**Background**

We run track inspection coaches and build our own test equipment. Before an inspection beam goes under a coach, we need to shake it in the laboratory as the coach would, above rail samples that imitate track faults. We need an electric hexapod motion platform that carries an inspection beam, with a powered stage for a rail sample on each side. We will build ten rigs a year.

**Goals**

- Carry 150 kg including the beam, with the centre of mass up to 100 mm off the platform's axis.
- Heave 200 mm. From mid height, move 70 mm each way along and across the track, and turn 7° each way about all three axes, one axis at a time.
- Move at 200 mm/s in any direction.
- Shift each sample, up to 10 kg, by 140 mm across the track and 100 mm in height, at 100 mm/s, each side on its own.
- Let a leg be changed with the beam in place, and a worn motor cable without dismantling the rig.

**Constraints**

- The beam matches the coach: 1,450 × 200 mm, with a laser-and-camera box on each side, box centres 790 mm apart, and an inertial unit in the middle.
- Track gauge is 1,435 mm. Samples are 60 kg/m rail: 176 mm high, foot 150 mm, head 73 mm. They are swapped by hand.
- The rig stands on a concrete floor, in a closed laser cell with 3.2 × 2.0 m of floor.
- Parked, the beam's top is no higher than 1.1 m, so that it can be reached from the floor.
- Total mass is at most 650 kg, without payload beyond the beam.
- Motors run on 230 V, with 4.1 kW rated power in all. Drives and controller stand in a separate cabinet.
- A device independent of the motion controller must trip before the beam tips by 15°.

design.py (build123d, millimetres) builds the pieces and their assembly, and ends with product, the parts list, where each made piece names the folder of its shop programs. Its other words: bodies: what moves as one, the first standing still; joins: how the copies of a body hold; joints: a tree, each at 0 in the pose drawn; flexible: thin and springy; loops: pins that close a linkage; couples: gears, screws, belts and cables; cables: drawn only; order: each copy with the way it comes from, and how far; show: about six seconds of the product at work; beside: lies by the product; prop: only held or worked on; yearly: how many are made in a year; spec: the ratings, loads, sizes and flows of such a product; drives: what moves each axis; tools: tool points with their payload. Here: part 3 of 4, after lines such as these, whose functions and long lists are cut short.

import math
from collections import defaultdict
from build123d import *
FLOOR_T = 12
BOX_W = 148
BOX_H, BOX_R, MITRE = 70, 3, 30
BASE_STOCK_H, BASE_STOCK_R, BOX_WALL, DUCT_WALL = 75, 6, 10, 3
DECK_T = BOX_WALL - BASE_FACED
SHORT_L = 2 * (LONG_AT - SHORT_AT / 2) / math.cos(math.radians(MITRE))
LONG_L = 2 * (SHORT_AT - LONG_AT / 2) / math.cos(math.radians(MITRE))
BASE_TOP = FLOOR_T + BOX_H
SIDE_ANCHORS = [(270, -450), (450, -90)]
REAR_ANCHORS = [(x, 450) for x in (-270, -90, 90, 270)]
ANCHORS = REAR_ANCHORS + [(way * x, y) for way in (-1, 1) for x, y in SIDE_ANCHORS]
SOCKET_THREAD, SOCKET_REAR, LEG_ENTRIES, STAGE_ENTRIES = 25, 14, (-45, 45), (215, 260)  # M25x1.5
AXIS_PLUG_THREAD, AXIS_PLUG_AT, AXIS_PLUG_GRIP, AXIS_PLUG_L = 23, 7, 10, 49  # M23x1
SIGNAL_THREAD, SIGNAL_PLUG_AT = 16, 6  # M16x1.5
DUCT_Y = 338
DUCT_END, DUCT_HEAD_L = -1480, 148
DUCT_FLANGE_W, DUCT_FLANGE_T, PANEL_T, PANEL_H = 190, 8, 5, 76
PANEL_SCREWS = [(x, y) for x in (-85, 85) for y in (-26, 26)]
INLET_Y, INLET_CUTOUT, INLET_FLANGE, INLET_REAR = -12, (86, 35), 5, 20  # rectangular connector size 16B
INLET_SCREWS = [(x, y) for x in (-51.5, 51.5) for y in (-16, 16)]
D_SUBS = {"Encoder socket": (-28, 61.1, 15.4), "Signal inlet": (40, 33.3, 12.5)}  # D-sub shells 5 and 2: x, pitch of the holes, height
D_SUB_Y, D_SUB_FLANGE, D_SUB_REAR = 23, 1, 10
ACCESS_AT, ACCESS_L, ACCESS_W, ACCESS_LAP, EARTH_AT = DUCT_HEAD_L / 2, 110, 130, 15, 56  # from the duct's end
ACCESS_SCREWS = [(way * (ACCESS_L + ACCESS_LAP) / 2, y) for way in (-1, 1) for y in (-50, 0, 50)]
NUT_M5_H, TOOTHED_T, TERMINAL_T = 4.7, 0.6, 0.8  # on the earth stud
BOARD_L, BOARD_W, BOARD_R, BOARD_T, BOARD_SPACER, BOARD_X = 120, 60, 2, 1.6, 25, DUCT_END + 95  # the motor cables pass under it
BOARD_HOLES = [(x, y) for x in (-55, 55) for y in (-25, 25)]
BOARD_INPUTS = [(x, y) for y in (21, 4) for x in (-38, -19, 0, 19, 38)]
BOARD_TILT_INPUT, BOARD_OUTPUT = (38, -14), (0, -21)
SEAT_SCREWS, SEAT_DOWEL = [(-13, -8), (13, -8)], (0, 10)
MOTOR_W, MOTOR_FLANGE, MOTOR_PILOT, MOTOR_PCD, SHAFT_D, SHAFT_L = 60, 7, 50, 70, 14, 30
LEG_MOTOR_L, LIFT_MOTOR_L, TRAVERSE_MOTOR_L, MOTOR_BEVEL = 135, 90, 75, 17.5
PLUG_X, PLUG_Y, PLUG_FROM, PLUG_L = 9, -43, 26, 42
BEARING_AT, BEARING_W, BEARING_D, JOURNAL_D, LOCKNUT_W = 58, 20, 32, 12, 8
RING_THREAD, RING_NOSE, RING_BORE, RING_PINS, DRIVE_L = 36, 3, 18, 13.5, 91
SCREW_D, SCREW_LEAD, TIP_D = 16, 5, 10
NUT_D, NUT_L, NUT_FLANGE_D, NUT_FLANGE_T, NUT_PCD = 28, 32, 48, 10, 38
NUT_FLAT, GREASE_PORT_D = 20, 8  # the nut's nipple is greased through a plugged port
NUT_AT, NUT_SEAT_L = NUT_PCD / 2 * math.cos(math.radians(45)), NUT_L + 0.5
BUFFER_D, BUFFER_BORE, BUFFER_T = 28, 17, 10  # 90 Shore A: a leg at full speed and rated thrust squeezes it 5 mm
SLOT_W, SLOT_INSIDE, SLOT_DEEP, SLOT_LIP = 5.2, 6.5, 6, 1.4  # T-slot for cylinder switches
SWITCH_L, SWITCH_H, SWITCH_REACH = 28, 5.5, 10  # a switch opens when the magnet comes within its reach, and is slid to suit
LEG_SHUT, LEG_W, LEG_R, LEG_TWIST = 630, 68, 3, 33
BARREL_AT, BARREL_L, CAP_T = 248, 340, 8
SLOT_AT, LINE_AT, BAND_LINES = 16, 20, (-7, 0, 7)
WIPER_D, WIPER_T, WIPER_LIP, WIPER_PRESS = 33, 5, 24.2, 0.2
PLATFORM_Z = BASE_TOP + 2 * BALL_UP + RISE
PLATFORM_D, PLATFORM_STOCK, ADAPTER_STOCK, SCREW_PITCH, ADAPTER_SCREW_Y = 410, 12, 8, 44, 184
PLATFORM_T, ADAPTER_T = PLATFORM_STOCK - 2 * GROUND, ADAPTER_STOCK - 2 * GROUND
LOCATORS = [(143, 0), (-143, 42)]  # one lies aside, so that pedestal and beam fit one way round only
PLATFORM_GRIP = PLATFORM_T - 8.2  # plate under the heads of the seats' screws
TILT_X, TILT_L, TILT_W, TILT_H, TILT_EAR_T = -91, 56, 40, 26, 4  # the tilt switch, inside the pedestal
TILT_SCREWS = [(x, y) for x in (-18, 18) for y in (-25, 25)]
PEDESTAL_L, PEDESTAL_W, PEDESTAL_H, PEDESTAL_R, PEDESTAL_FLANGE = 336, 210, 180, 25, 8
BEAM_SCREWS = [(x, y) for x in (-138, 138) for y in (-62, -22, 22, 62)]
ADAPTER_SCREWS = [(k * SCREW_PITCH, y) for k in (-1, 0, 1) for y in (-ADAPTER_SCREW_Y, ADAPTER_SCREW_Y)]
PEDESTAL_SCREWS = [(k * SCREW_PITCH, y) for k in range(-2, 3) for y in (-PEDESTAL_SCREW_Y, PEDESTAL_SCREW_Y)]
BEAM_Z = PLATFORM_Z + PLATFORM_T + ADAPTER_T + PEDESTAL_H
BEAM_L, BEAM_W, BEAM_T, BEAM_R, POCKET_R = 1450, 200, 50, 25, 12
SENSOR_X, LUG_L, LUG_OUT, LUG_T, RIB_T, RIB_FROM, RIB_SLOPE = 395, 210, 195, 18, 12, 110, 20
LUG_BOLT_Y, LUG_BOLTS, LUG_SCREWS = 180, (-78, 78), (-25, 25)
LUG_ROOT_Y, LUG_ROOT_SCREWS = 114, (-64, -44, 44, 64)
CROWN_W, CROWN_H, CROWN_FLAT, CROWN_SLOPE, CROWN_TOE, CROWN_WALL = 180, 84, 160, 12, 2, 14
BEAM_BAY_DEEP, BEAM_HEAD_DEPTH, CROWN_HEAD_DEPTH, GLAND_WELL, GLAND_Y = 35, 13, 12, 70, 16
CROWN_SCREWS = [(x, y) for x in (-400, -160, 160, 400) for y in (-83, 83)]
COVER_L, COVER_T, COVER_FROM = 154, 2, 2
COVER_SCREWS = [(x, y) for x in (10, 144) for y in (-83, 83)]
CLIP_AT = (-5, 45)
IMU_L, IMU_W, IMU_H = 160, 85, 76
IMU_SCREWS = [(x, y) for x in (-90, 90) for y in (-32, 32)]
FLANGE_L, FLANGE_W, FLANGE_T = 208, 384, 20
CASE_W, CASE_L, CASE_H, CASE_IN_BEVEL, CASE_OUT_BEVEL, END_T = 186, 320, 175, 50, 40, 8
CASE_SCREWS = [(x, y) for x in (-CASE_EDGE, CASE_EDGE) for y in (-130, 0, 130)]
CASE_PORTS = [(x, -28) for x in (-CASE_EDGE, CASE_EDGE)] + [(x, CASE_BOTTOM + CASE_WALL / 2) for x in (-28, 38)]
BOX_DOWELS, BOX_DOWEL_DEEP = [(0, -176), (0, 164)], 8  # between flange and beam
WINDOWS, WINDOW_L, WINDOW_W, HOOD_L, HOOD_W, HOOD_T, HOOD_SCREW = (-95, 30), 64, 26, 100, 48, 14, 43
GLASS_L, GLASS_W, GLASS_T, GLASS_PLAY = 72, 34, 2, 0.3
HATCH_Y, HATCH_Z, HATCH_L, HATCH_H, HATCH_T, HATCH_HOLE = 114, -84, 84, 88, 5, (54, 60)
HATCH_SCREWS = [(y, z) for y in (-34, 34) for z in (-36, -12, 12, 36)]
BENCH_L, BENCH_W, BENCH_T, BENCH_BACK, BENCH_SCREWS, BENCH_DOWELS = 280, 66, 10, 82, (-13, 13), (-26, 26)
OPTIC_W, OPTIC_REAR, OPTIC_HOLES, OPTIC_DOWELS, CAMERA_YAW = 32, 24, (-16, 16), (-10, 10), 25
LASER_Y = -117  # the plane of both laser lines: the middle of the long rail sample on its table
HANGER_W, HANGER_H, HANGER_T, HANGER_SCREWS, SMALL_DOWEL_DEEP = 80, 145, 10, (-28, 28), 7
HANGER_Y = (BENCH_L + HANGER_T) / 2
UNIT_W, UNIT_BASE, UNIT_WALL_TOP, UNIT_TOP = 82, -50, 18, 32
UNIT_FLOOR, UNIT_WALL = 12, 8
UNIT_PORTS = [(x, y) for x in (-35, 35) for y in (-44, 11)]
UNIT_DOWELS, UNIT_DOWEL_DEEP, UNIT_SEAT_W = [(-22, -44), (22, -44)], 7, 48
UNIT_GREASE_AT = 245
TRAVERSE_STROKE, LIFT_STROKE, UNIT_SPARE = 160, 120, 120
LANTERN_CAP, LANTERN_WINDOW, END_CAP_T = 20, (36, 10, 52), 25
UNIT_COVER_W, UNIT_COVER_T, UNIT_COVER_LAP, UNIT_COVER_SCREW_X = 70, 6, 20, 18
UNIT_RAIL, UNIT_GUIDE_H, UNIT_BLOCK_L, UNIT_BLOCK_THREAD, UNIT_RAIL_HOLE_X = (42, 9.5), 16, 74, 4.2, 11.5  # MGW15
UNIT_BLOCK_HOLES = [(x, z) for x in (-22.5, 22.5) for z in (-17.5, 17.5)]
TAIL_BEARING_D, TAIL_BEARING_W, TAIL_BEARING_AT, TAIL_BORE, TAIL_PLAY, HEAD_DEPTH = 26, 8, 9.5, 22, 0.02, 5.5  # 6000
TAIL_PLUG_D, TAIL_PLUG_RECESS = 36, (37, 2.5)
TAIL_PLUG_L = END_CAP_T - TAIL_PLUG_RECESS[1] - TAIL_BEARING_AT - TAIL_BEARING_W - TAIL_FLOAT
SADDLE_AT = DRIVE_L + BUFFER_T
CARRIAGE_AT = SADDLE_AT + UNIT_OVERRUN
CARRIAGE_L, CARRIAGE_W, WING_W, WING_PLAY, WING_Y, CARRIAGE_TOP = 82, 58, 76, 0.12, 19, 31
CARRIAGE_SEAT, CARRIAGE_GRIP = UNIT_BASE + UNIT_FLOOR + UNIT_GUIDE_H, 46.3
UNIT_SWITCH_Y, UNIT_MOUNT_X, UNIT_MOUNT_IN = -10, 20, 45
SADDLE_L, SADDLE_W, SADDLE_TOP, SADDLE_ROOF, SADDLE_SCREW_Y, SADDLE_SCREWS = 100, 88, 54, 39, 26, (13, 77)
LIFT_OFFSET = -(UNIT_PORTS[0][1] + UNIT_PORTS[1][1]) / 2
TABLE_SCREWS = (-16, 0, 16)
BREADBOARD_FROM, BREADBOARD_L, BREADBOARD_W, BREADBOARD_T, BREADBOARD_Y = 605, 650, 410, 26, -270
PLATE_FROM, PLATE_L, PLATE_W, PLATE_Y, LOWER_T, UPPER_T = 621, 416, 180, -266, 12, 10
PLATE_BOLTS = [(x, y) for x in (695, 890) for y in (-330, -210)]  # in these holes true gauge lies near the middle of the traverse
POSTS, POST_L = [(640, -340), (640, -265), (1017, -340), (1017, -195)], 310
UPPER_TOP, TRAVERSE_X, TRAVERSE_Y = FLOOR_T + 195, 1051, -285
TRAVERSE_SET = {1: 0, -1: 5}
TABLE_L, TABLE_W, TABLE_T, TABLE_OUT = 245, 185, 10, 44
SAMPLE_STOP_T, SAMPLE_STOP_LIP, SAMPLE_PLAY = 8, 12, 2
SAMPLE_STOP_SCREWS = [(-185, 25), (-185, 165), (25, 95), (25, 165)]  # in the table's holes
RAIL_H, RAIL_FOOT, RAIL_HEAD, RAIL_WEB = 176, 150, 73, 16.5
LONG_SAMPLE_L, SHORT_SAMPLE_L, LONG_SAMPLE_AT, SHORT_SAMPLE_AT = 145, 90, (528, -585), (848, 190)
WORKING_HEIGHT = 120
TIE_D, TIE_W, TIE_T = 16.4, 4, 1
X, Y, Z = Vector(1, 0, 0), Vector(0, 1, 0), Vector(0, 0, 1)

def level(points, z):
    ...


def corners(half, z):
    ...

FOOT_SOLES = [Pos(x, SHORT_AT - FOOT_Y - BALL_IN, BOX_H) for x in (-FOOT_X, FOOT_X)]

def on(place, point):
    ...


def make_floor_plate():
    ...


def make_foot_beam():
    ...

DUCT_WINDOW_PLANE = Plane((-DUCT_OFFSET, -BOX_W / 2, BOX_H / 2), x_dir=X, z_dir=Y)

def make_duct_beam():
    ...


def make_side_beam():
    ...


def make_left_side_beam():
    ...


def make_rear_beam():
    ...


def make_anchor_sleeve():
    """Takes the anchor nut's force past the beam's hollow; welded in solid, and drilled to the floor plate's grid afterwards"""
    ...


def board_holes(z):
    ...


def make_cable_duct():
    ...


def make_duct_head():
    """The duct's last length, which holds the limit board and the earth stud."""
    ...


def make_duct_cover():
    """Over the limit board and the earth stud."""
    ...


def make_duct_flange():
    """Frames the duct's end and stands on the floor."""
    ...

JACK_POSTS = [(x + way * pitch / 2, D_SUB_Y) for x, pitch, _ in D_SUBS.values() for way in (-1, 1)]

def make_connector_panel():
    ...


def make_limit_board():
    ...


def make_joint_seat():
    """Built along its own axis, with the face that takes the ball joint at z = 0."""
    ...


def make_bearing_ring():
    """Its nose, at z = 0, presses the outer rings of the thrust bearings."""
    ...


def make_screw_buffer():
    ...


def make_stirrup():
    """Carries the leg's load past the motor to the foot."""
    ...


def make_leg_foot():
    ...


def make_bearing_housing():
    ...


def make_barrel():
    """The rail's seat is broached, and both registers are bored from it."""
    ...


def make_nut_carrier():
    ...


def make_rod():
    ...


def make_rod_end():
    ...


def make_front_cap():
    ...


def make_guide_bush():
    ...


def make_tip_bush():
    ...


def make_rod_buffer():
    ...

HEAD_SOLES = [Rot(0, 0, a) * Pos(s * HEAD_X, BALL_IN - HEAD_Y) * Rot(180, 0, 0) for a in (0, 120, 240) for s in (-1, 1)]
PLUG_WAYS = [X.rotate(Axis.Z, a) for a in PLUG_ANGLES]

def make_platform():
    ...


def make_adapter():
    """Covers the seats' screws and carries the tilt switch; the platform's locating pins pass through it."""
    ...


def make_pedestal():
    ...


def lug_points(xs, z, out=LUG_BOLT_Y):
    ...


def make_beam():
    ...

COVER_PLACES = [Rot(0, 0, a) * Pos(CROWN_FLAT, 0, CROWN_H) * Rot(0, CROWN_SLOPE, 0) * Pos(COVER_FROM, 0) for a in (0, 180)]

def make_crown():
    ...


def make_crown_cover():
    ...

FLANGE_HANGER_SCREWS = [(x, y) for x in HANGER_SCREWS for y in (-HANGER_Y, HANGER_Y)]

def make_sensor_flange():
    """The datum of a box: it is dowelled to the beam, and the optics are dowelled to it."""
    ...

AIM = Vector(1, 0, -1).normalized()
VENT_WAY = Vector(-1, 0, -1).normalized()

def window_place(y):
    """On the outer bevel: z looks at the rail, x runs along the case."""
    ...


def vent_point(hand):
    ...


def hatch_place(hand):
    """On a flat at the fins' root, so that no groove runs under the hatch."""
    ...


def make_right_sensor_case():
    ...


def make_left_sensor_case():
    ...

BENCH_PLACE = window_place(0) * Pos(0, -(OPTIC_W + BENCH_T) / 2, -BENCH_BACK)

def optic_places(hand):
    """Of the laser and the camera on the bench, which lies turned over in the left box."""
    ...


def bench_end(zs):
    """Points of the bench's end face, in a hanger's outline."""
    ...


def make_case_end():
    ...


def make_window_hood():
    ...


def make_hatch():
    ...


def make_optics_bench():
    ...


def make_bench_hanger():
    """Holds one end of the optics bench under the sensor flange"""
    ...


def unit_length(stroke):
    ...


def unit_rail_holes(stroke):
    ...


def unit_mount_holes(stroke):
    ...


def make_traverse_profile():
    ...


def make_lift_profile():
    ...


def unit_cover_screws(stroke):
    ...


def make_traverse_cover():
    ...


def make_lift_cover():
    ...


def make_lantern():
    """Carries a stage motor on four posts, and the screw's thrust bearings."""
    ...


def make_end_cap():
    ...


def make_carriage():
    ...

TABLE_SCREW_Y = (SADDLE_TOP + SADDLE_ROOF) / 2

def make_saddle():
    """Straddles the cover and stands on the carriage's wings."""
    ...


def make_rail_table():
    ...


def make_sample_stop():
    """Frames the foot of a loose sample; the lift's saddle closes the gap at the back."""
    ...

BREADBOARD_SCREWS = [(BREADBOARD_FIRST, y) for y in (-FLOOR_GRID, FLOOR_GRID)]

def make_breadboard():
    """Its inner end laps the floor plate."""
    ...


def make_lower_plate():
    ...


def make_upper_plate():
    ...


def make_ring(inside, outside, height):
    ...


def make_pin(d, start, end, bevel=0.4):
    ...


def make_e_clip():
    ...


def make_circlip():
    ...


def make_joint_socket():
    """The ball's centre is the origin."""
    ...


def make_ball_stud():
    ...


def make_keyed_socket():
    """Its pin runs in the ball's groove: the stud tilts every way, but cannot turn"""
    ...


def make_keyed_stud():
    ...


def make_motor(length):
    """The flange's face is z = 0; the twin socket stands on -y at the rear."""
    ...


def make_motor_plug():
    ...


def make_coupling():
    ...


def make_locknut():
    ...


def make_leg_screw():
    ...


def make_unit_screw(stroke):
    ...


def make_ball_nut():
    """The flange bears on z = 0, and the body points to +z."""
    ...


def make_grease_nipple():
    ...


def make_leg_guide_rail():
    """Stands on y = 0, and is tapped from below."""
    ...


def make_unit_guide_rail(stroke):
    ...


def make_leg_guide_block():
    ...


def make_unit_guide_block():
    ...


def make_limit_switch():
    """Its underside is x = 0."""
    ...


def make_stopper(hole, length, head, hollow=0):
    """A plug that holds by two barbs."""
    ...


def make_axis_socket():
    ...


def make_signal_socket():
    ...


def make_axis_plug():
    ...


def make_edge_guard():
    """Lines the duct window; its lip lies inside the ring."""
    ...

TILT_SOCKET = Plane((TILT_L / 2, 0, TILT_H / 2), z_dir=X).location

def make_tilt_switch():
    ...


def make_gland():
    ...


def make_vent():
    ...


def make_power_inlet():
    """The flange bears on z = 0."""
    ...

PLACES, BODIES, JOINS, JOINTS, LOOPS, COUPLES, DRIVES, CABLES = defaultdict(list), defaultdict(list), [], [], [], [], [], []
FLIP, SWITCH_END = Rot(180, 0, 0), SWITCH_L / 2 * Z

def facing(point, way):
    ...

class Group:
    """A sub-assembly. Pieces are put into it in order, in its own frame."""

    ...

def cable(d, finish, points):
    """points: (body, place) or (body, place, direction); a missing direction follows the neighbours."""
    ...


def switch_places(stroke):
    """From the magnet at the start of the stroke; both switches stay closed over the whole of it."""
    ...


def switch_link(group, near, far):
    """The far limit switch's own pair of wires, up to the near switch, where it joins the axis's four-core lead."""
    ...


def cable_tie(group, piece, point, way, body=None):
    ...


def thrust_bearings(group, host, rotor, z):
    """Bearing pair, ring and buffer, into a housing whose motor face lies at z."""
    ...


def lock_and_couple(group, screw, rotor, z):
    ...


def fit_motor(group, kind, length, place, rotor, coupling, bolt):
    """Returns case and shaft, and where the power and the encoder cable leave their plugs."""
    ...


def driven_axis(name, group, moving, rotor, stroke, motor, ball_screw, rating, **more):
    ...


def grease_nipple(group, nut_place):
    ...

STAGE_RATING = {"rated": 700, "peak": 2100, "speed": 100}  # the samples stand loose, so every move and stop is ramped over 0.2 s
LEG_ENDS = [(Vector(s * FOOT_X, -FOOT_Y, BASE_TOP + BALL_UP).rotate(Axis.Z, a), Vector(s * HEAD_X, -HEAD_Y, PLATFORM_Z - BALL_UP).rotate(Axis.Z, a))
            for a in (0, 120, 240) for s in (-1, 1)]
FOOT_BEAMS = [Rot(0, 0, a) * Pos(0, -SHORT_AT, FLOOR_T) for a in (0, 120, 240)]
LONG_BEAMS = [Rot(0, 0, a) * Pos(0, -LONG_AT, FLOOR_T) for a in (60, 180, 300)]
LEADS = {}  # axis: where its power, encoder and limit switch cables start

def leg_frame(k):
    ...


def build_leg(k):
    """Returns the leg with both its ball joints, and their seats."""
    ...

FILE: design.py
def build_unit(name, kind, frame, body, moving, stroke, position, motor_turn, switch_side, rating):
    """A stage axis with its carriage at position, without its saddle and the screws of its end cap."""
    rotor, length, at = f"{name} screw", unit_length(stroke), CARRIAGE_AT + position
    end, floor = DRIVE_L + length, UNIT_BASE + UNIT_FLOOR
    unit = Group(name, frame, body)
    profile = unit.put(f"{kind} profile", Pos(0, 0, DRIVE_L))
    middle = at + CARRIAGE_L / 2
    _, runner = unit.unit([(f"{kind} guide rail", Pos(0, floor, DRIVE_L), None), (f"{kind} guide block", Pos(0, floor, middle), moving)], Y, 70)
    holes = [(x, floor + 5, DRIVE_L + z) for x, z in unit_rail_holes(stroke)]
    covered = [p for p in holes if abs(p[2] - middle) < UNIT_BLOCK_L / 2 + 5]
    unit.fit("Cap screw M4x12", [p for p in holes if p not in covered], Y, 70)  # while the rail is clamped against its shoulder
    unit.fit("Cap screw M4x12", covered, Y, 70, aside={runner: list(unit.way(Z) * math.copysign(100, stroke / 2 - position))})
    unit.dowels("Dowel 4x12", level(UNIT_DOWELS, DRIVE_L + 6), -Z, profile)
    unit.dowels("Dowel 4x12", level(UNIT_DOWELS, end - 6), Z, profile)

    spindle = Group(f"{name} spindle", frame, moving)
    nut_place = Pos(0, 0, at + CARRIAGE_L) * Rot(0, 0, -90) * FLIP  # its nipple looks at the grease port
    ball_screw = spindle.unit([(f"{kind} ball screw", Pos(), rotor), (f"{kind} ball nut", nut_place, None)], Z, 0)
    grease_nipple(spindle, nut_place)
    carriage = spindle.put("Carriage", Pos(0, 0, at), -Z, at + CARRIAGE_L)
    magnet = facing((switch_side * (CARRIAGE_W / 2 - 3.2), UNIT_SWITCH_Y, middle), switch_side * X)
    JOINS.append([spindle.put("Magnet", magnet, switch_side * X, 20), carriage, "glue"])
    unit.add(spindle, Y, 60)

    head = Group(f"{name} lantern", frame, body)
    thrust_bearings(head, head.put("Lantern", Pos()), rotor, 0)
    unit.add(head, -Z, 80)
    unit.fit("Cap screw M5x35", level(UNIT_PORTS, DRIVE_L - LANTERN_CAP), -Z, 110)
    coupling = lock_and_couple(unit, ball_screw[0], rotor, 0)
    # Nut and carriage are tightened close to the lantern, where the thrust bearings hold the screw on its axis.
    unit.fit("Button screw M5x20, thread lock", corners(NUT_AT, at + CARRIAGE_L + NUT_FLANGE_T), Z, end - at - CARRIAGE_L + END_CAP_T, moving)
    unit.fit("Cap screw M4x50", [(x, CARRIAGE_SEAT + CARRIAGE_GRIP, middle + z) for x, z in UNIT_BLOCK_HOLES], Y, 65, moving)
    motor_l = LIFT_MOTOR_L if kind == "Lift" else TRAVERSE_MOTOR_L
    motor, plugs = fit_motor(unit, kind, motor_l, Rot(0, 0, motor_turn), rotor, coupling, "Cap screw M5x20")

    tail = Group(f"{name} end cap", frame * Pos(0, 0, end), body)
    cap = tail.put("End cap", Pos())
    JOINS.append([tail.put("Screw buffer", Pos(0, 0, -BUFFER_T), -Z, 15), cap, "glue"])
    unit.add(tail, Z, 35)
    seat = Pos(0, 0, end + TAIL_BEARING_AT)
    _, inner = unit.unit([("Tail bearing outer", seat, None), ("Tail bearing inner", seat, rotor)], Z, 30)
    JOINS.append([inner, ball_screw[0], "press"])
    unit.put("Circlip", seat * Pos(0, 0, TAIL_BEARING_W + 0.05), Z, 20, rotor)
    JOINS.append([unit.put("Bearing plug", Pos(0, 0, end + END_CAP_T - TAIL_PLUG_RECESS[1]), Z, 15), cap, "press"])
    unit.put(f"{kind} cover", Pos(0, UNIT_TOP, DRIVE_L), Y, 20)
    unit.fit("Countersunk screw M4x12", [(x, UNIT_TOP + UNIT_COVER_T, DRIVE_L + z) for x, z in unit_cover_screws(stroke)], Y, 20)
    switches = [Vector(switch_side * (UNIT_W / 2 - SLOT_DEEP), UNIT_SWITCH_Y, CARRIAGE_AT + CARRIAGE_L / 2 + z) for z in switch_places(stroke)]
    for p in switches:
        JOINS.append([unit.put("Limit switch", Pos(p) * Rot(0, 0, 90 - 90 * switch_side), switch_side * X, 15), profile, "clamp"])
    JOINS.append([unit.put("Grease port plug", facing((UNIT_W / 2, 0, UNIT_GREASE_AT), X), X, 15), profile, "press"])

    driven_axis(name, unit, moving, rotor, (-position, stroke - position), motor, ball_screw, rating)
    near, far = (p + SWITCH_H / 2 * switch_side * X for p in switches)
    switch_link(unit, near, far)
    lead = [(body, unit.at(near - SWITCH_END), unit.way(-Z)), (body, unit.at(near - SWITCH_END + Vector(7 * switch_side, 0, -20)), unit.way(Vector(0.3 * switch_side, 0, -1)))]
    LEADS[name] = [[(body, unit.at(p), unit.way(Z))] for p in plugs] + [lead]
    return unit


def saddle_screws(group, position, body):
    for way in (-1, 1):
        group.fit("Countersunk screw M4x12", [(way * SADDLE_W / 2, SADDLE_SCREW_Y, SADDLE_AT + position + z) for z in SADDLE_SCREWS], way * X, 20, body)


LIFT_X = {hand: hand * (TRAVERSE_X - CARRIAGE_AT - CARRIAGE_L / 2 - position) for hand, position in TRAVERSE_SET.items()}
LIFT_Y = TRAVERSE_Y + LIFT_OFFSET
TRAVERSE_Z = UPPER_TOP - UNIT_BASE
LIFT_END = DRIVE_L + unit_length(LIFT_STROKE) + END_CAP_T
LIFT_Z = TRAVERSE_Z + SADDLE_TOP + LIFT_END
TABLE_TOP = LIFT_Z - SADDLE_AT - LIFT_STROKE - SADDLE_L


def build_stage(rig, side, hand):
    """hand: 1 on the right, -1 on the left, where the flat plates lie turned over."""
    slide, table, position = f"{side} slide", f"{side} table", TRAVERSE_SET[hand]

    def plate(z, thickness):
        return Pos(0, 0, z) if hand > 0 else Pos(0, 0, z + thickness) * Rot(0, 180, 0)

    def handed(points, z):
        return [(hand * x, y, z) for x, y in points]

    rig.put("Breadboard", Pos(0, BREADBOARD_Y) * Rot(0, 0, 90 - 90 * hand))
    rig.fit("Countersunk screw M12x25", handed([(x, BREADBOARD_Y + y) for x, y in BREADBOARD_SCREWS], BREADBOARD_T), Z, 40)
    rig.put("Lower plate", plate(BREADBOARD_T, LOWER_T))
    lower_top = BREADBOARD_T + LOWER_T
    rig.fit("Washer M8", handed(PLATE_BOLTS, lower_top), Z, 10)
    rig.fit("Cap screw M8x25", handed(PLATE_BOLTS, lower_top + 1.6), Z, 40)
    rig.fit("Post", handed(POSTS, BREADBOARD_T + 1 + POST_L), Z, 20)
    rig.fit("Thin nut M12", handed(POSTS, lower_top), Z, POST_L)
    rig.fit("Thin nut M12", handed(POSTS, UPPER_TOP - UPPER_T - 6), Z, 160)

    across = Plane((hand * TRAVERSE_X, TRAVERSE_Y, TRAVERSE_Z), x_dir=-hand * Y, z_dir=-hand * X).location
    traverse = build_unit(f"{side} traverse", "Traverse", across, "frame", slide, TRAVERSE_STROKE, position, 90 * hand, -hand, STAGE_RATING)
    end = DRIVE_L + unit_length(TRAVERSE_STROKE) + END_CAP_T
    traverse.fit("Cap screw M5x35", level(UNIT_PORTS, end - HEAD_DEPTH), Z, 45)

    upright = Plane((LIFT_X[hand], LIFT_Y, LIFT_Z), x_dir=-X, z_dir=-Z).location
    lift = build_unit(f"{side} lift", "Lift", upright, slide, table, LIFT_STROKE, LIFT_STROKE, 0, 1, {**STAGE_RATING, "brake": True})
    lift.put("Saddle", Pos(0, 0, SADDLE_AT + LIFT_STROKE), Y, 30, table)
    saddle_screws(lift, LIFT_STROKE, table)
    lift.put("Rail table", upright.inverse() * Pos(LIFT_X[hand], LIFT_Y + SADDLE_ROOF) * plate(TABLE_TOP - TABLE_T, TABLE_T), Z, 40, table)
    lift.fit("Cap screw M6x25", [(x, TABLE_SCREW_Y, SADDLE_AT + LIFT_STROKE + SADDLE_L + TABLE_T) for x in TABLE_SCREWS], Z, 40, table)
    lift.put("Sample stop", upright.inverse() * Pos(LIFT_X[hand], LIFT_Y + SADDLE_ROOF) * plate(TABLE_TOP, SAMPLE_STOP_T), -Z, 40, table)
    stop_top = SADDLE_AT + LIFT_STROKE + SADDLE_L - SAMPLE_STOP_T
    lift.fit("Button screw M6x16", [(-hand * x, SADDLE_ROOF + y, stop_top) for x, y in SAMPLE_STOP_SCREWS], -Z, 40, table)
    lift.put("Saddle", upright.inverse() * across * Pos(0, 0, SADDLE_AT + position), Z, 20)
    lift.fit("Cap screw M5x50", level(UNIT_PORTS, LIFT_END + SADDLE_TOP - SADDLE_ROOF - HEAD_DEPTH), Z, 80)
    traverse.add(lift, Y, 40)
    saddle_screws(traverse, position, slide)
    traverse.put("Upper plate", across.inverse() * plate(UPPER_TOP - UPPER_T, UPPER_T), -Y, 20)
    traverse.fit("Cap screw M6x20", [(x, UNIT_BASE - UPPER_T, DRIVE_L + z) for x, z in unit_mount_holes(TRAVERSE_STROKE)], -Y, 30)
    rig.add(traverse, Z, 160)
    rig.fit("Thin nut M12", handed(POSTS, UPPER_TOP), Z, 140)


OVERHEAD = {1: [(440, 70), (525, 112), (580, 170), (604, 236), (595, 316), (536, 406)], -1: [(-415, 85), (-446, 175), (-424, 267), (-354, 336), (-296, 370)]}
OVERHEAD_TIES = [(1, 1), (1, 4), (-1, 2)]  # hand, point


def heading(points, k):
    before, here, after = map(Vector, points[k - 1 : k + 2])
    return ((here - before).normalized() + (after - here).normalized()).normalized()


def tied_run(point, way):
    """A cable runs straight through a tie."""
    return [(Vector(point) + way * end * (TIE_W / 2 + 1), way) for end in (-1, 1)]


def build_sensor_box(side, hand):
    frame = Pos(hand * SENSOR_X, 0, BEAM_Z) * Rot(0, 0, 90 - 90 * hand)
    optics = Group(f"{side} optics", frame * BENCH_PLACE, "platform")
    bench = optics.put("Optics bench", Rot(0, 0, 90 - 90 * hand))
    places = optic_places(hand)
    for piece, place in zip(("Line laser", "Camera"), places):
        optics.dowels("Dowel 4x12", [on(place, (x, -OPTIC_W / 2 - 7, 0)) for x in OPTIC_DOWELS], Y, bench)
        optics.put(piece, place, Y, 20)
        optics.fit("Cap screw M4x16", [on(place, (0, -OPTIC_W / 2 - BENCH_T, z)) for z in OPTIC_HOLES], -Y, 25)

    box = Group(f"{side} sensor box", frame, "platform")  # its faces are closed with liquid gasket
    box.add(optics, Z, 0)
    for way in (-1, 1):
        box.dowels("Dowel 4x12", [(x, way * (BENCH_L / 2 - 6), z) for x, z in bench_end(BENCH_DOWELS)], way * Y, bench)
        hanger = box.put("Bench hanger", Pos(0, way * HANGER_Y + HANGER_T / 2) * Plane.XZ.location, way * Y, 20)
        box.fit("Cap screw M4x20", [(x, way * (HANGER_Y + HANGER_T / 2), z) for x, z in bench_end(BENCH_SCREWS)], way * Y, 30)
        box.dowels("Dowel 4x12", [(0, way * HANGER_Y, -FLANGE_T - 6)], Z, hanger)
    flange = box.put("Sensor flange", Pos(), Z, 20)
    box.fit("Countersunk screw M4x30", level(FLANGE_HANGER_SCREWS, 0), Z, 40)
    box.fit("Cable gland", [(0, y, 0) for y in (-GLAND_Y, GLAND_Y)], Z, 20)
    box.dowels("Dowel 6x14", level(BOX_DOWELS, -7), Z, flange)

    case = Group(f"{side} sensor case", frame, "platform")
    case.put(f"{side.title()} sensor case", Pos())
    for y in WINDOWS:
        window = Group(f"{side} window {'laser' if y < 0 else 'camera'}", frame * window_place(hand * y), "platform")
        hood = window.put("Window hood", Pos())
        JOINS.append([window.put("Window glass", Pos(0, 0, GLASS_PLAY), -Z, 10), hood, "glue"])
        case.add(window, AIM, 20)
        case.fit("Cap screw M4x16", [on(window_place(hand * y), (x, 0, HOOD_T - 4.5)) for x in (-HOOD_SCREW, HOOD_SCREW)], AIM, 30)
    case.put("Vent", facing(vent_point(hand), VENT_WAY), VENT_WAY, 15)
    for way in (-1, 1):
        case.put("Case end", Pos(0, way * (CASE_L + END_T) / 2 + END_T / 2) * Plane.XZ.location, way * Y, 20)
        for screw, holes in (("Cap screw M4x16, zinc", CASE_PORTS[:2]), ("Button screw M4x16", CASE_PORTS[2:])):
            case.fit(screw, [(x, way * (CASE_L / 2 + END_T), z) for x, z in holes], way * Y, 25)
    case.put("Hatch", hatch_place(hand), X, 15)
    case.fit("Button screw M3x10", [on(hatch_place(hand), (*p, HATCH_T)) for p in HATCH_SCREWS], X, 15)
    box.add(case, -Z, CASE_H)
    box.fit("Countersunk screw M4x30", level(CASE_SCREWS, 0), Z, 40)

    for place, finish, lane in zip(places, ("orange rubber", "white rubber"), (-1, 1)):
        rear, back = optics.at(on(place, (0, 0, -OPTIC_REAR - 10))), optics.way(on(place, (0, 0, -1)) - place.position)
        gland = Vector(hand * SENSOR_X, lane * GLAND_Y, BEAM_Z)
        inside = [(rear, back), (Vector(gland.X - hand * 38, rear.Y * 0.62 + gland.Y * 0.2, BEAM_Z - 74),), (gland - 22 * Z, Z), (gland + 28 * Z, Z)]
        bundle = [Vector(x + 2.4 * lane, 3.4 * lane, BEAM_Z + z) for x, z in OVERHEAD[hand]]
        outside = [q for k, p in enumerate(bundle) for q in (tied_run(p, heading(bundle, k)) if (hand, k) in OVERHEAD_TIES else [(p,)])]
        cable(8, finish, [("platform", *p) for p in inside + outside])  # goes on, slack, to the ceiling
    return box


def build_payload():
    """The inspection beam with its crown and sensor boxes."""
    beam = Group("inspection beam", Pos(0, 0, BEAM_Z), "platform")
    beam.put("Beam", Pos())
    beam.put("Crown", Pos(0, 0, BEAM_T), Z, 20)
    beam.fit("Cap screw M6x50", level(CROWN_SCREWS, CROWN_HEAD_DEPTH), -Z, 70)
    for side, hand in (("right", 1), ("left", -1)):
        beam.add(build_sensor_box(side, hand), -Z, 40)
    beam.fit("Hex bolt M8x35", lug_points(LUG_SCREWS, LUG_T), Z, 70)
    beam.fit("Hex bolt M8x50", lug_points(LUG_BOLTS, LUG_T), Z, 85)
    beam.fit("Nut M8", lug_points(LUG_BOLTS, -FLANGE_T), -Z, 20)
    beam.fit("Cap screw M5x30", lug_points(LUG_ROOT_SCREWS, LUG_T, LUG_ROOT_Y), Z, 70)
    for place in COVER_PLACES:
        place = Pos(0, 0, BEAM_T) * place
        beam.put("Crown cover", place, Z, 20)
        beam.fit("Button screw M4x8", [on(place, (*p, COVER_T)) for p in COVER_SCREWS], Plane(place).z_dir, 15)
    clip = Plane.XZ.location * Pos(CLIP_AT[0], BEAM_T + CLIP_AT[1], CROWN_W / 2)
    beam.put("Cable clip", clip, -Y, 20)
    beam.fit("Button screw M4x8", [on(clip, (0, 0, 2))], -Y, 20)
    beam.put("Inertial unit", Pos(0, 0, BEAM_T), Z, 100)
    beam.fit("Cap screw M6x20", level(IMU_SCREWS, BEAM_T + 6), Z, 110)
    for hand, k in OVERHEAD_TIES:
        bundle = [(x, 0, BEAM_Z + z) for x, z in OVERHEAD[hand]]
        cable_tie(beam, "Black cable tie", bundle[k], heading(bundle, k))

    top, eye = BEAM_Z + BEAM_T, beam.at(on(clip, (-11.5, 0, 7.5)))
    held = [((-15, -20, top + IMU_H + 4), Z), ((-15, -42, top + CROWN_H + 18), -Y), ((-16, -76, top + CROWN_H + 14),),
            (eye + 22 * Z, -Z), (eye - 17 * Z, -Z), ((-18, -116, top - 8),), ((-19, -175, top - 116),)]
    hanging = [(-19, -235, 620), (-12, -312, 455), (-21, -410, 336), (-22, -520, 242), (-39, -590, 160), (-110, -645, 62), (-135, -728, 14), (-164, -854, 3), (-213, -960, 3)]
    cable(6, "#2f3320 rubber", [("platform", *p) for p in held] + [("frame", p) for p in hanging])  # hangs free, and draws its slack from the floor
    return beam


DUCT_PLACE = Pos(DUCT_END, DUCT_Y, FLOOR_T)
PANEL_PLACE = Plane((DUCT_END, DUCT_Y, FLOOR_T + BOX_H / 2), x_dir=-Y, z_dir=-X).location
BOARD_PLACE = Pos(BOARD_X, DUCT_Y, FLOOR_T + DUCT_WALL + BOARD_SPACER) * Rot(0, 0, -90)
EARTH_PLACE = DUCT_PLACE * Plane((EARTH_AT, BOX_W / 2 - DUCT_WALL, BOX_H / 2), x_dir=-X, z_dir=-Y).location
LEG_SOCKETS = [beam * facing((x, BOX_W / 2, BOX_H / 2), Y) for beam in FOOT_BEAMS for x in LEG_ENTRIES]

STAGE_SOCKETS = [LONG_BEAMS[k] * facing((hand * x, -BOX_W / 2, BOX_H / 2), -Y) for k, hand in ((0, 1), (2, -1)) for x in STAGE_ENTRIES]
TILT_ENTRY = FOOT_BEAMS[2] * facing((0, BOX_W / 2, BOX_H / 2), Y)
TILT_PLACE = Pos(TILT_X, 0, PLATFORM_Z + PLATFORM_T + ADAPTER_T)


def build_base():
    base = Group("hexapod", Pos(), "frame")
    ring = [("Foot beam", FOOT_BEAMS[0]), ("Side beam", LONG_BEAMS[0]), ("Foot beam", FOOT_BEAMS[1]), ("Rear beam", LONG_BEAMS[1]), ("Duct beam", FOOT_BEAMS[2]), ("Left side beam", LONG_BEAMS[2])]
    beams = [base.put(piece, place, Z, 90) for piece, place in ring]
    duct = base.put("Cable duct", DUCT_PLACE, -X, 40)
    head = base.put("Duct head", DUCT_PLACE, -X, 20)
    flange = base.put("Duct flange", PANEL_PLACE, -X, 20)
    JOINS.extend([a, b, "weld"] for a, b in [*zip(beams, beams[1:] + beams[:1]), (duct, beams[4]), (head, duct), (flange, head)])  # MAG in bevelled seams, ground flush
    for beam, anchors in ((beams[3], REAR_ANCHORS), (beams[5], ANCHORS[-4:-2]), (beams[1], SIDE_ANCHORS)):
        JOINS.extend([sleeve, beam, "weld"] for sleeve in base.fit("Anchor sleeve", level(anchors, FLOOR_T), Z, 80))  # at both ends, faced with the ring

    # The harness is laid by hand while the ring stands on trestles. It ends at the sockets and never flexes; the leads that flex plug in outside.
    window = FOOT_BEAMS[2] * DUCT_WINDOW_PLANE.location
    JOINS.append([base.put("Edge guard", window, Plane(window).z_dir, 20), beams[4], "glue"])
    for place in LEG_SOCKETS + STAGE_SOCKETS:
        base.put("Axis socket", place, Plane(place).z_dir, 20)
    base.put("Signal socket", TILT_ENTRY, Plane(TILT_ENTRY).z_dir, 20)

    base.put("Earth stud", EARTH_PLACE * Pos(0, 0, -DUCT_WALL) * FLIP, Y, 25)  # on bare metal: the wall is masked for coating
    z = 0
    for piece, height in (("Toothed washer", TOOTHED_T), ("Nut M5", NUT_M5_H), ("Ring terminal", TERMINAL_T), ("Toothed washer", TOOTHED_T), ("Nut M5", NUT_M5_H)):
        base.put(piece, EARTH_PLACE * Pos(0, 0, z), -Y, 20)
        z += height

    base.fit("Spacer", [on(BOARD_PLACE, (*p, -BOARD_SPACER)) for p in BOARD_HOLES], Z, 80)
    base.fit("Button screw M3x10", [on(DUCT_PLACE, p) for p in board_holes(0)], -Z, 15)
    base.put("Limit board", BOARD_PLACE, Z, 70)
    base.fit("Button screw M3x6", [on(BOARD_PLACE, (*p, BOARD_T)) for p in BOARD_HOLES], Z, 70)

    panel = Group("connector panel", PANEL_PLACE * Pos(0, 0, DUCT_FLANGE_T), "frame")
    panel.put("Connector panel", Pos())
    panel.put("Power inlet", Pos(0, INLET_Y, PANEL_T), Z, 30)
    panel.fit("Cap screw M4x10, zinc", [(x, INLET_Y + y, PANEL_T + INLET_FLANGE) for x, y in INLET_SCREWS], Z, 40)
    for socket, (x, _, _) in D_SUBS.items():
        panel.put(socket, Pos(x, D_SUB_Y, PANEL_T), Z, 20)
    panel.fit("Jack post", level(JACK_POSTS, PANEL_T + D_SUB_FLANGE), Z, 20)
    panel.fit("Nut M3", level(JACK_POSTS, 0), -Z, 20)
    base.add(panel, -X, 30)
    base.fit("Button screw M5x12", [panel.at((*p, PANEL_T)) for p in PANEL_SCREWS], -X, 20)
    cover = DUCT_PLACE * Pos(ACCESS_AT, 0, BOX_H)
    base.put("Duct cover", cover, Z, 15)
    base.fit("Button screw M3x6", [on(cover, (*p, DUCT_WALL)) for p in ACCESS_SCREWS], Z, 15)
    return base


def plug_in(group, plug, sockets, at):
    for place in sockets:
        group.put(plug, place * Pos(0, 0, at), Plane(place).z_dir, 15)


def build_rig():
    rig = Group("rig", Pos(), "frame")
    floor = rig.put("Floor plate", Pos())

    hexapod = build_base()
    # The platform is clamped by its bore on a stand in the ring. Each leg slides in between them and is pinned and screwed at both ends before the next.
    # The same stand holds the platform while a leg is changed, which comes off at the four screws of each ball joint.
    platform = hexapod.put("Platform", Pos(0, 0, PLATFORM_Z), Z, 20, "platform")
    for k in range(6):
        leg, foot_seat, head_seat = build_leg(k)
        hexapod.add(leg, -Plane(FOOT_BEAMS[k // 2]).y_dir, 150)
        ends = [(FOOT_BEAMS[k // 2] * FOOT_SOLES[k % 2], foot_seat, -Z, "Cap screw M8x20, thread lock", DECK_T, "frame"),
                (Pos(0, 0, PLATFORM_Z) * HEAD_SOLES[k], head_seat, Z, "Cap screw M8x16, thread lock", PLATFORM_GRIP, "platform")]
        for sole, seat, way, screw, grip, body in ends:
            JOINS.append([*hexapod.fit("Dowel 6x14", [on(sole, (*SEAT_DOWEL, 7))], way, 90, body), seat, "press"])
            hexapod.fit(screw, [on(sole, (*p, -grip)) for p in SEAT_SCREWS], way, 90, body)
    rig.add(hexapod, Z, 40)
    rig.fit("Anchor stud", level(ANCHORS, 100), Z, 110)
    rig.fit("Washer M12", level(ANCHORS, BASE_TOP), Z, 25)
    rig.fit("Nut M12", level(ANCHORS, BASE_TOP + 2.5), Z, 25)
    plug_in(rig, "Axis plug", LEG_SOCKETS, AXIS_PLUG_AT)
    plug_in(rig, "Signal plug", [TILT_ENTRY], SIGNAL_PLUG_AT)

    for way in PLUG_WAYS:
        JOINS.append([rig.put("Target plug", facing(way * PLATFORM_D / 2 + Z * (PLATFORM_Z + PLATFORM_T / 2), way), way, 15, "platform"), platform, "press"])
    z = PLATFORM_Z + PLATFORM_T + ADAPTER_T
    JOINS.extend([pin, platform, "press"] for pin in rig.fit("Locating pin", level(LOCATORS, z - ADAPTER_T), Z, 25, "platform"))
    rig.put("Adapter", Pos(0, 0, z - ADAPTER_T), Z, 25, "platform")
    rig.fit("Button screw M6x16", level(ADAPTER_SCREWS, z), Z, 25, "platform")
    rig.put("Tilt switch", TILT_PLACE, Z, 20, "platform")
    rig.fit("Cap screw M4x10, zinc", [on(TILT_PLACE, (*p, TILT_EAR_T)) for p in TILT_SCREWS], Z, 40, "platform")
    rig.put("Signal plug", TILT_PLACE * TILT_SOCKET, X, 15, "platform")
    pedestal = rig.put("Pedestal", Pos(0, 0, z), Z, 40, "platform")
    rig.fit("Button screw M6x25", level(PEDESTAL_SCREWS, z + PEDESTAL_FLANGE), Z, PEDESTAL_H + 25, "platform")
    JOINS.extend([pin, pedestal, "press"] for pin in rig.fit("Locating pin", level(LOCATORS, BEAM_Z - ADAPTER_T), Z, 25, "platform"))
    rig.add(build_payload(), Z, 220)
    rig.fit("Cap screw M12x55", level(BEAM_SCREWS, BEAM_Z + BEAM_T - BEAM_HEAD_DEPTH), Z, 160, "platform")

    for side, hand in (("right", 1), ("left", -1)):
        build_stage(rig, side, hand)
    plug_in(rig, "Axis plug", STAGE_SOCKETS, AXIS_PLUG_AT)
    JOINS.append([rig.put("Long rail sample", Pos(*LONG_SAMPLE_AT, FLOOR_T)), floor, "rests"])
    return rig, rig.put("Short rail sample", Pos(*SHORT_SAMPLE_AT, 0))


def leg_strokes(x=0, y=0, z=0, roll=0, pitch=0, yaw=0):
    """The six strokes that shift the beam and turn it about the middle of the track, where the lasers' plane meets the rail heads."""
    pivot = Pos(0, LASER_Y, TABLE_TOP + LIFT_STROKE / 2 + RAIL_H - WORKING_HEIGHT)
    pose = Pos(x, y, z) * pivot * Rot(roll, pitch, yaw) * pivot.inverse()
    return {f"leg {k + 1}": round((on(pose, tuple(head)) - foot).length - LEG_SHUT, 1) for k, (foot, head) in enumerate(LEG_ENDS)}


def copies(piece, shape):
    return [place * shape for place in PLACES[piece]]


rig, SHORT_SAMPLE = build_rig()

# ---------------------------------------------------------------- electrics
# The cabinet (fuses, drives, controller, supplies, two-channel stop circuit) stands apart; its three cables plug into the duct's panel.
# 230 V motor rails, from ten servo drives, by the power inlet and an orange shielded 4 x 1 mm2 cable to each motor:
#   legs 1 to 6: drives 1 to 6, 3.9 A rated and 15 A peak; traverses and lifts: drives 7 to 10, 1.6 A rated and 4.8 A peak.
# Protective earth: from the inlet to each motor by its cable's fourth core, and to the welded base by the earth stud.
# 5 V encoder rails, 0.1 A each, from the drives: encoder socket and a shielded cable to each absolute encoder.
# 24 V brake rail, 4 A, from the cabinet's brake supply: each drive's brake output feeds its 0.4 A brake by a pair in the encoder cable.
# 24 V limit rail, 0.3 A, from the logic supply: signal inlet, limit board with its self-resetting fuse, and a grey four-core lead to the two
#   normally closed switches of each axis; they return apart, to the negative and the positive travel-limit input of its drive.
#   The same rail feeds the tilt switch, whose two outputs return to the two channels of the stop circuit.
# Each axis's three leads end in one plug at the ring; the tilt switch has a plug of its own.
# 24 V payload rail, 2 A, from the measuring rack: lasers by the orange and cameras by the white overhead cables, inertial unit by its CAN cable.
# The lasers are class 4, so the rig stands in a cell that is closed by walls and laser-rated curtains, with a warning lamp at its door.
#   Each laser's shutter opens only while its interlock pair, in the orange overhead cable, is closed by the door's and the curtains' switches.
# These switches, the stop button and the tilt switch take away the drives' torque, drop the brakes and shut the lasers.

BEND_R = 34
STRANDS = [(9, "orange rubber", 0, -4), (6, "green rubber", -2.5, 4.5), (3, "grey rubber", 4.5, 3.5)]  # diameter, colour, place in the bundle
LANES = {  # side of the ring, entry, lane inward of the beam's middle, column and height in the duct
    "leg 1": (0, LEG_ENTRIES[0], -44, -42, 25), "leg 2": (0, LEG_ENTRIES[1], -44, -42, 45),
    "leg 3": (2, LEG_ENTRIES[0], -50, 42, 25), "leg 4": (2, LEG_ENTRIES[1], -32, 42, 45),
    "leg 5": (4, LEG_ENTRIES[0], -40, 0, 25), "leg 6": (4, LEG_ENTRIES[1], -40, -21, 25),
    "right traverse": (1, STAGE_ENTRIES[0], 52, 21, 45), "right lift": (1, STAGE_ENTRIES[1], 34, 21, 25),
    "left traverse": (5, -STAGE_ENTRIES[0], 52, -21, 45), "left lift": (5, -STAGE_ENTRIES[1], 34, 0, 45),
}
SLACK_LOOPS = {  # between a stage's motor and the base; the first points of a lift's ride on its slide
    "right lift": [(914, -331, 560), (919, -334, 470), (953, -352, 340), (985, -378, 215), (991, -402, 112), (961, -425, 44), (900, -468, 32), (825, -478, 32),
                   (680, -452, 34), (598, -408, 40), (536, -345, 40), (532, -215, 26), (556, -168, 38), (620, -166, 48), (668, -122, 46), (650, -78, 47)],
    "right traverse": [(1034, -324, 248), (1000, -325, 248), (977, -366, 232), (1005, -384, 175), (1037, -390, 120), (1015, -390, 48), (950, -424, 42), (871, -460, 42),
                       (720, -440, 40), (655, -400, 42), (568, -378, 48), (526, -300, 54), (522, -215, 44), (548, -168, 60), (604, -162, 62), (634, -136, 52)],
    "left lift": [(-891, -331, 560), (-883, -334, 440), (-915, -352, 340), (-970, -378, 262), (-1000, -385, 135), (-945, -425, 48), (-865, -452, 32), (-778, -458, 32),
                  (-617, -411, 36), (-536, -350, 30), (-530, -215, 26), (-556, -168, 38), (-620, -166, 48), (-668, -122, 46), (-650, -78, 47)],
    "left traverse": [(-1034, -324, 248), (-1000, -325, 248), (-979, -366, 232), (-1015, -378, 170), (-965, -384, 105), (-915, -412, 52), (-845, -440, 42), (-765, -442, 42),
                      (-615, -396, 44), (-530, -350, 40), (-520, -215, 44), (-548, -168, 60), (-604, -162, 62), (-634, -136, 52)],
}
LEG_LOOPS = [[(-12, 275, 165), (-6, 270, 85), (0, 185, 44)], [(-12, 225, 150), (-6, 222, 85), (0, 172, 42)]]  # of power and of signal cables, from the entry in its beam's frame
STAGE_TIES = {"right lift": (0, 7, 10), "right traverse": (4,), "left lift": (0, 5, 8), "left traverse": ()}  # points of the slack loops
TILT_LEG, TILT_LANE = 5, (4, 0, -40, -56, 35)
TILT_LOOP = [(-30, 30, 500), (-52, 52, 412), (-92, 96, 392), (-122, 130, 450)]  # hangs under the platform, slack enough for the whole workspace


def ring_side(side):
    return (FOOT_BEAMS, LONG_BEAMS)[side % 2][side // 2]


def ring_corner(a, b, lane, z):
    """Where a lane turns from side a to the next side b."""
    way = 1 if (b - a) % 6 == 1 else -1
    return on(ring_side(a), (way * ((SHORT_L, LONG_L)[a % 2] / 2 - lane * math.tan(math.radians(MITRE))), lane, z))


def bent(points):
    """The two ends of the bend at each corner, each with its direction."""
    ends = [(points[0], (points[1] - points[0]).normalized())]
    for a, b, c in zip(points, points[1:], points[2:]):
        before, after = (b - a).normalized(), (c - b).normalized()
        reach = max(BEND_R * math.tan(math.radians(before.get_angle(after)) / 2), 8)
        ends += [(b - before * reach, before), (b + after * reach, after)]
    return ends + [(points[-1], (points[-1] - points[-2]).normalized())]


def stage_loop(name, strand, body, start):
    """The slack of a stage's power (0), encoder (1) or limit (2) cable, from its start on body to the base."""
    hand = 1 if name.startswith("right") else -1
    shifts = [Vector(), Vector(-4 * hand, -4, 6), Vector(5 * hand, -3, 4)]
    shift = shifts[strand]
    loop = [(body if k < 2 else "frame", Vector(p) + shift) for k, p in enumerate(SLACK_LOOPS[name])]
    if strand == 0:
        for k in sorted(STAGE_TIES[name], reverse=True):
            along = heading(SLACK_LOOPS[name], k) if k else heading([start, *SLACK_LOOPS[name]], 1)
            others = 2 * shifts[1] + shifts[2]
            aside = (others - along * others.dot(along)).normalized() * (TIE_D - STRANDS[0][0]) / 2
            cable_tie(rig, "White cable tie", loop[k][1] + aside, along, loop[k][0])
            loop[k : k + 1] = [(loop[k][0], *p) for p in tied_run(loop[k][1], along)]
    if "lift" in name:
        round_corner = [(Vector(-4, -18, 16), -Y), (Vector(2, -50, -18),), (Vector(20, -56, -65),)]
        return [(body, start + p, *way) for p, *way in round_corner] + loop[1:] if strand == 2 else loop
    if strand == 2:
        under_lantern = [(980, 48, 34), (1007, 15, 9), (997, -55, 12)]
        return [(body, Vector(hand * x, TRAVERSE_Y + y, UPPER_TOP + z)) for x, y, z in under_lantern] + loop[2:]
    return [(body, Vector(p.X, p.Y - shift.Y, start.Z)) for _, p in loop[:2]] + loop[2:]


def behind_panel(x, y, depth):
    return on(PANEL_PLACE, (x, y, DUCT_FLANGE_T + PANEL_T - depth))


def harness_way(side, entry, lane, column, z):
    """The corners of a lane, from behind its socket through the ring and along the duct."""
    behind = (BOX_W / 2 - SOCKET_REAR) * (-1 if side % 2 else 1)
    way = [on(ring_side(side), (entry, y, BOX_H / 2)) for y in (behind, 30 if side == 4 else lane)]
    sides = {0: [0, 5, 4], 1: [1, 2, 3, 4], 2: [2, 3, 4], 4: [], 5: [5, 4]}[side]
    way += [ring_corner(a, b, lane, z) for a, b in zip(sides, sides[1:])]
    start, along = on(ring_side(4), (0, lane, z)), X.rotate(Axis.Z, 240)
    return way + [start + along * (DUCT_Y + column - start.Y) / along.Y, Vector(BOARD_X + 200, DUCT_Y + column, FLOOR_T + z)]


def onto_board(socket):
    """The end of a lead that comes down into one of the limit board's sockets."""
    pad = on(BOARD_PLACE, (*socket, BOARD_T))
    return [("frame", pad + Vector(22, 0, 28), -X), ("frame", pad + 12 * Z, -Z), ("frame", pad + 7 * Z, -Z)]


def route(name, socket):
    """An axis's three leads to their plug at the ring, and its three harness cables from the socket to the panel and the limit board."""
    side, entry, _, column, z = LANES[name]
    outward = -1 if side % 2 else 1
    plug = on(ring_side(side), (entry, outward * (BOX_W / 2 + AXIS_PLUG_AT + AXIS_PLUG_L), BOX_H / 2))
    flat = DUCT_Y + 10 * (sorted(lane[3:] for lane in LANES.values()).index((column, z)) - 4.5)  # its place side by side under the board

    for strand, ((d, finish, aside, up), lead) in enumerate(zip(STRANDS, LEADS[name])):
        def laid(point, way):
            return "frame", point + Z.cross(way) * aside + Z * up, way

        def under_board(height):
            return [("frame", Vector(BOARD_X + x, flat, FLOOR_T + DUCT_WALL + height), -X) for x in (50, -26)]

        if name in SLACK_LOOPS:
            loose, finish = stage_loop(name, strand, *lead[-1][:2]), finish.replace("green", "orange")
        else:
            loose = [("frame", on(ring_side(side), (entry + x + 2 * aside, y + up, z + up))) for x, y, z in LEG_LOOPS[strand > 0]]
        cable(d, finish, lead + loose + [laid(plug, -outward * Plane(ring_side(side)).y_dir)])
        if strand == 2:
            end = onto_board(BOARD_INPUTS[socket])
        elif strand == 1:
            end = under_board(12.6) + [("frame", behind_panel(D_SUBS["Encoder socket"][0] - column / 2, D_SUB_Y + (z - BOX_H / 2) / 4, D_SUB_REAR), -X)]
        else:
            end = under_board(4.8) + [("frame", behind_panel(-0.6 * column, INLET_Y + (z - BOX_H / 2) / 2, INLET_REAR), -X)]
        cable(d, finish, [laid(*p) for p in bent(harness_way(*LANES[name]))] + end)


def route_tilt_switch():
    """Through the platform's bore, along a free T-slot of a rear leg, and from its own socket to the limit board."""
    leg, barrel, plug = leg_frame(TILT_LEG - 1), f"barrel {TILT_LEG}", on(TILT_PLACE * TILT_SOCKET, (0, 0, PLUG_L))
    down, slot, top = -Plane(leg).z_dir, (LEG_W - SLOT_DEEP) / 2, BARREL_AT + BARREL_L
    lead = [("platform", plug, X), ("platform", plug + Vector(21, 0, -21), -Z), ("platform", Vector(0, 0, PLATFORM_Z - 25), -Z)]
    lead += [("frame", p) for p in TILT_LOOP]
    lead += [(barrel, on(leg, (-slot - out, SLOT_AT, top - z))) for out, z in ((40, 40), (12, 55))]
    lead += [(barrel, on(leg, (-slot, SLOT_AT, z)), down) for z in (top - 100, BARREL_AT + 80)]
    lead += [(barrel, on(leg, (-slot - out, SLOT_AT, BARREL_AT + z))) for out, z in ((8, 35), (30, 0))]
    lead += [("frame", on(FOOT_BEAMS[2], (x - 20, y, z))) for x, y, z in LEG_LOOPS[1][:2]]
    cable(4, "black rubber", lead + [("frame", on(TILT_ENTRY, (0, 0, SIGNAL_PLUG_AT + PLUG_L)), -Plane(TILT_ENTRY).z_dir)])
    cable(4, "black rubber", [("frame", *p) for p in bent(harness_way(*TILT_LANE))] + onto_board(BOARD_TILT_INPUT))


for socket, name in enumerate(LANES):
    route(name, socket)
route_tilt_switch()
HUB_OUT = on(BOARD_PLACE, (*BOARD_OUTPUT, BOARD_T))
cable(6, "grey rubber", [("frame", HUB_OUT + 9 * Z, Z), ("frame", HUB_OUT + Vector(-20, -7, 29)), ("frame", behind_panel(D_SUBS["Signal inlet"][0], D_SUB_Y, D_SUB_REAR), -X)])
cable(4, "#9ab42a rubber", [("frame", behind_panel(-37, INLET_Y + 8, INLET_REAR), X), ("frame", on(EARTH_PLACE, (17, 0, TOOTHED_T + NUT_M5_H + 2.5)), X)])  # green and yellow, 2.5 mm2

if __name__ == "__main__":
    assembly = Compound(children=[
        *copies("Floor plate", make_floor_plate()),  # Floor plate
        *copies("Foot beam", make_foot_beam()),  # Foot beam
        *copies("Duct beam", make_duct_beam()),  # Duct beam
        *copies("Side beam", make_side_beam()),  # Side beam
        *copies("Left side beam", make_left_side_beam()),  # Left side beam
        *copies("Rear beam", make_rear_beam()),  # Rear beam
        *copies("Anchor sleeve", make_anchor_sleeve()),  # Anchor sleeve
        *copies("Cable duct", make_cable_duct()),  # Cable duct
        *copies("Duct head", make_duct_head()),  # Duct head
        *copies("Duct cover", make_duct_cover()),  # Duct cover
        *copies("Duct flange", make_duct_flange()),  # Duct flange
        *copies("Connector panel", make_connector_panel()),  # Connector panel
        *copies("Limit board", make_limit_board()),  # Limit board
        *copies("Joint seat", make_joint_seat()),  # Joint seat
        *copies("Bearing ring", make_bearing_ring()),  # Bearing ring
        *copies("Screw buffer", make_screw_buffer()),  # Screw buffer
        *copies("Stirrup", make_stirrup()),  # Stirrup
        *copies("Leg foot", make_leg_foot()),  # Leg foot
        *copies("Bearing housing", make_bearing_housing()),  # Bearing housing
        *copies("Barrel", make_barrel()),  # Barrel
        *copies("Nut carrier", make_nut_carrier()),  # Nut carrier
        *copies("Rod", make_rod()),  # Rod
        *copies("Rod end", make_rod_end()),  # Rod end
        *copies("Front cap", make_front_cap()),  # Front cap
        *copies("Guide bush", make_guide_bush()),  # Guide bush
        *copies("Tip bush", make_tip_bush()),  # Tip bush
        *copies("Rod buffer", make_rod_buffer()),  # Rod buffer
        *copies("Platform", make_platform()),  # Platform
        *copies("Adapter", make_adapter()),  # Adapter
        *copies("Pedestal", make_pedestal()),  # Pedestal
        *copies("Beam", make_beam()),  # Beam
        *copies("Crown", make_crown()),  # Crown
        *copies("Crown cover", make_crown_cover()),  # Crown cover
        *copies("Sensor flange", make_sensor_flange()),  # Sensor flange
        *copies("Right sensor case", make_right_sensor_case()),  # Right sensor case
        *copies("Left sensor case", make_left_sensor_case()),  # Left sensor case
        *copies("Case end", make_case_end()),  # Case end
        *copies("Window hood", make_window_hood()),  # Window hood
        *copies("Hatch", make_hatch()),  # Hatch
        *copies("Optics bench", make_optics_bench()),  # Optics bench
        *copies("Bench hanger", make_bench_hanger()),  # Bench hanger
        *copies("Traverse profile", make_traverse_profile()),  # Traverse profile
        *copies("Lift profile", make_lift_profile()),  # Lift profile
        *copies("Traverse cover", make_traverse_cover()),  # Traverse cover
        *copies("Lift cover", make_lift_cover()),  # Lift cover
        *copies("Lantern", make_lantern()),  # Lantern
        *copies("End cap", make_end_cap()),  # End cap
        *copies("Carriage", make_carriage()),  # Carriage
        *copies("Saddle", make_saddle()),  # Saddle
        *copies("Rail table", make_rail_table()),  # Rail table
        *copies("Sample stop", make_sample_stop()),  # Sample stop
        *copies("Breadboard", make_breadboard()),  # Breadboard
        *copies("Lower plate", make_lower_plate()),  # Lower plate
        *copies("Upper plate", make_upper_plate()),  # Upper plate
        *copies("Ball joint socket", make_joint_socket()),  # Ball joint socket
        *copies("Ball stud", make_ball_stud()),  # Ball stud
        *copies("Keyed joint socket", make_keyed_socket()),  # Keyed joint socket
        *copies("Keyed ball stud", make_keyed_stud()),  # Keyed ball stud
        *copies("Leg motor", make_motor(LEG_MOTOR_L)),  # Leg motor
        *copies("Leg motor shaft", make_pin(SHAFT_D, -29, SHAFT_L)),  # Leg motor shaft
        *copies("Lift motor", make_motor(LIFT_MOTOR_L)),  # Lift motor
        *copies("Lift motor shaft", make_pin(SHAFT_D, -29, SHAFT_L)),  # Lift motor shaft
        *copies("Traverse motor", make_motor(TRAVERSE_MOTOR_L)),  # Traverse motor
        *copies("Traverse motor shaft", make_pin(SHAFT_D, -29, SHAFT_L)),  # Traverse motor shaft
        *copies("Power plug", make_motor_plug()),  # Power plug
        *copies("Encoder plug", make_motor_plug()),  # Encoder plug
        *copies("Coupling", make_coupling()),  # Coupling
        *copies("Locknut", make_locknut()),  # Locknut
        *copies("Thrust bearing outer", make_ring(21.2, BEARING_D, BEARING_W)),  # Thrust bearing outer
        *copies("Thrust bearing inner", make_ring(JOURNAL_D, 21.1, BEARING_W)),  # Thrust bearing inner
        *copies("Tail bearing outer", make_ring(15.2, TAIL_BEARING_D, TAIL_BEARING_W)),  # Tail bearing outer
        *copies("Tail bearing inner", make_ring(TIP_D, 15.1, TAIL_BEARING_W)),  # Tail bearing inner
        *copies("Leg ball screw", make_leg_screw()),  # Leg ball screw
        *copies("Leg ball nut", make_ball_nut()),  # Leg ball nut
        *copies("Traverse ball screw", make_unit_screw(TRAVERSE_STROKE)),  # Traverse ball screw
        *copies("Traverse ball nut", make_ball_nut()),  # Traverse ball nut
        *copies("Lift ball screw", make_unit_screw(LIFT_STROKE)),  # Lift ball screw
        *copies("Lift ball nut", make_ball_nut()),  # Lift ball nut
        *copies("Leg guide rail", make_leg_guide_rail()),  # Leg guide rail
        *copies("Leg guide block", make_leg_guide_block()),  # Leg guide block
        *copies("Traverse guide rail", make_unit_guide_rail(TRAVERSE_STROKE)),  # Traverse guide rail
        *copies("Traverse guide block", make_unit_guide_block()),  # Traverse guide block
        *copies("Lift guide rail", make_unit_guide_rail(LIFT_STROKE)),  # Lift guide rail
        *copies("Lift guide block", make_unit_guide_block()),  # Lift guide block
        *copies("Wiper", make_ring(WIPER_LIP, WIPER_D + WIPER_PRESS, WIPER_T)),  # Wiper
        *copies("E-clip", make_e_clip()),  # E-clip
        *copies("Circlip", make_circlip()),  # Circlip
        *copies("Magnet", make_pin(6, 0, 3, 0.2)),  # Magnet
        *copies("Limit switch", make_limit_switch()),  # Limit switch
        *copies("Tilt switch", make_tilt_switch()),  # Tilt switch
        *copies("Grease nipple", make_grease_nipple()),  # Grease nipple
        *copies("Grease port plug", make_stopper(GREASE_PORT_D, 6, 11)),  # Grease port plug
        *copies("Bearing plug", make_stopper(TAIL_BEARING_D, TAIL_PLUG_L, TAIL_PLUG_D, TAIL_BORE)),  # Bearing plug
        *copies("Target plug", make_stopper(6, 6, 12)),  # Target plug
        *copies("Axis socket", make_axis_socket()),  # Axis socket
        *copies("Axis plug", make_axis_plug()),  # Axis plug
        *copies("Signal socket", make_signal_socket()),  # Signal socket
        *copies("Signal plug", make_motor_plug()),  # Signal plug
        *copies("Edge guard", make_edge_guard()),  # Edge guard
        *copies("Cable gland", make_gland()),  # Cable gland
        *copies("Vent", make_vent()),  # Vent
        *copies("Power inlet", make_power_inlet()),  # Power inlet
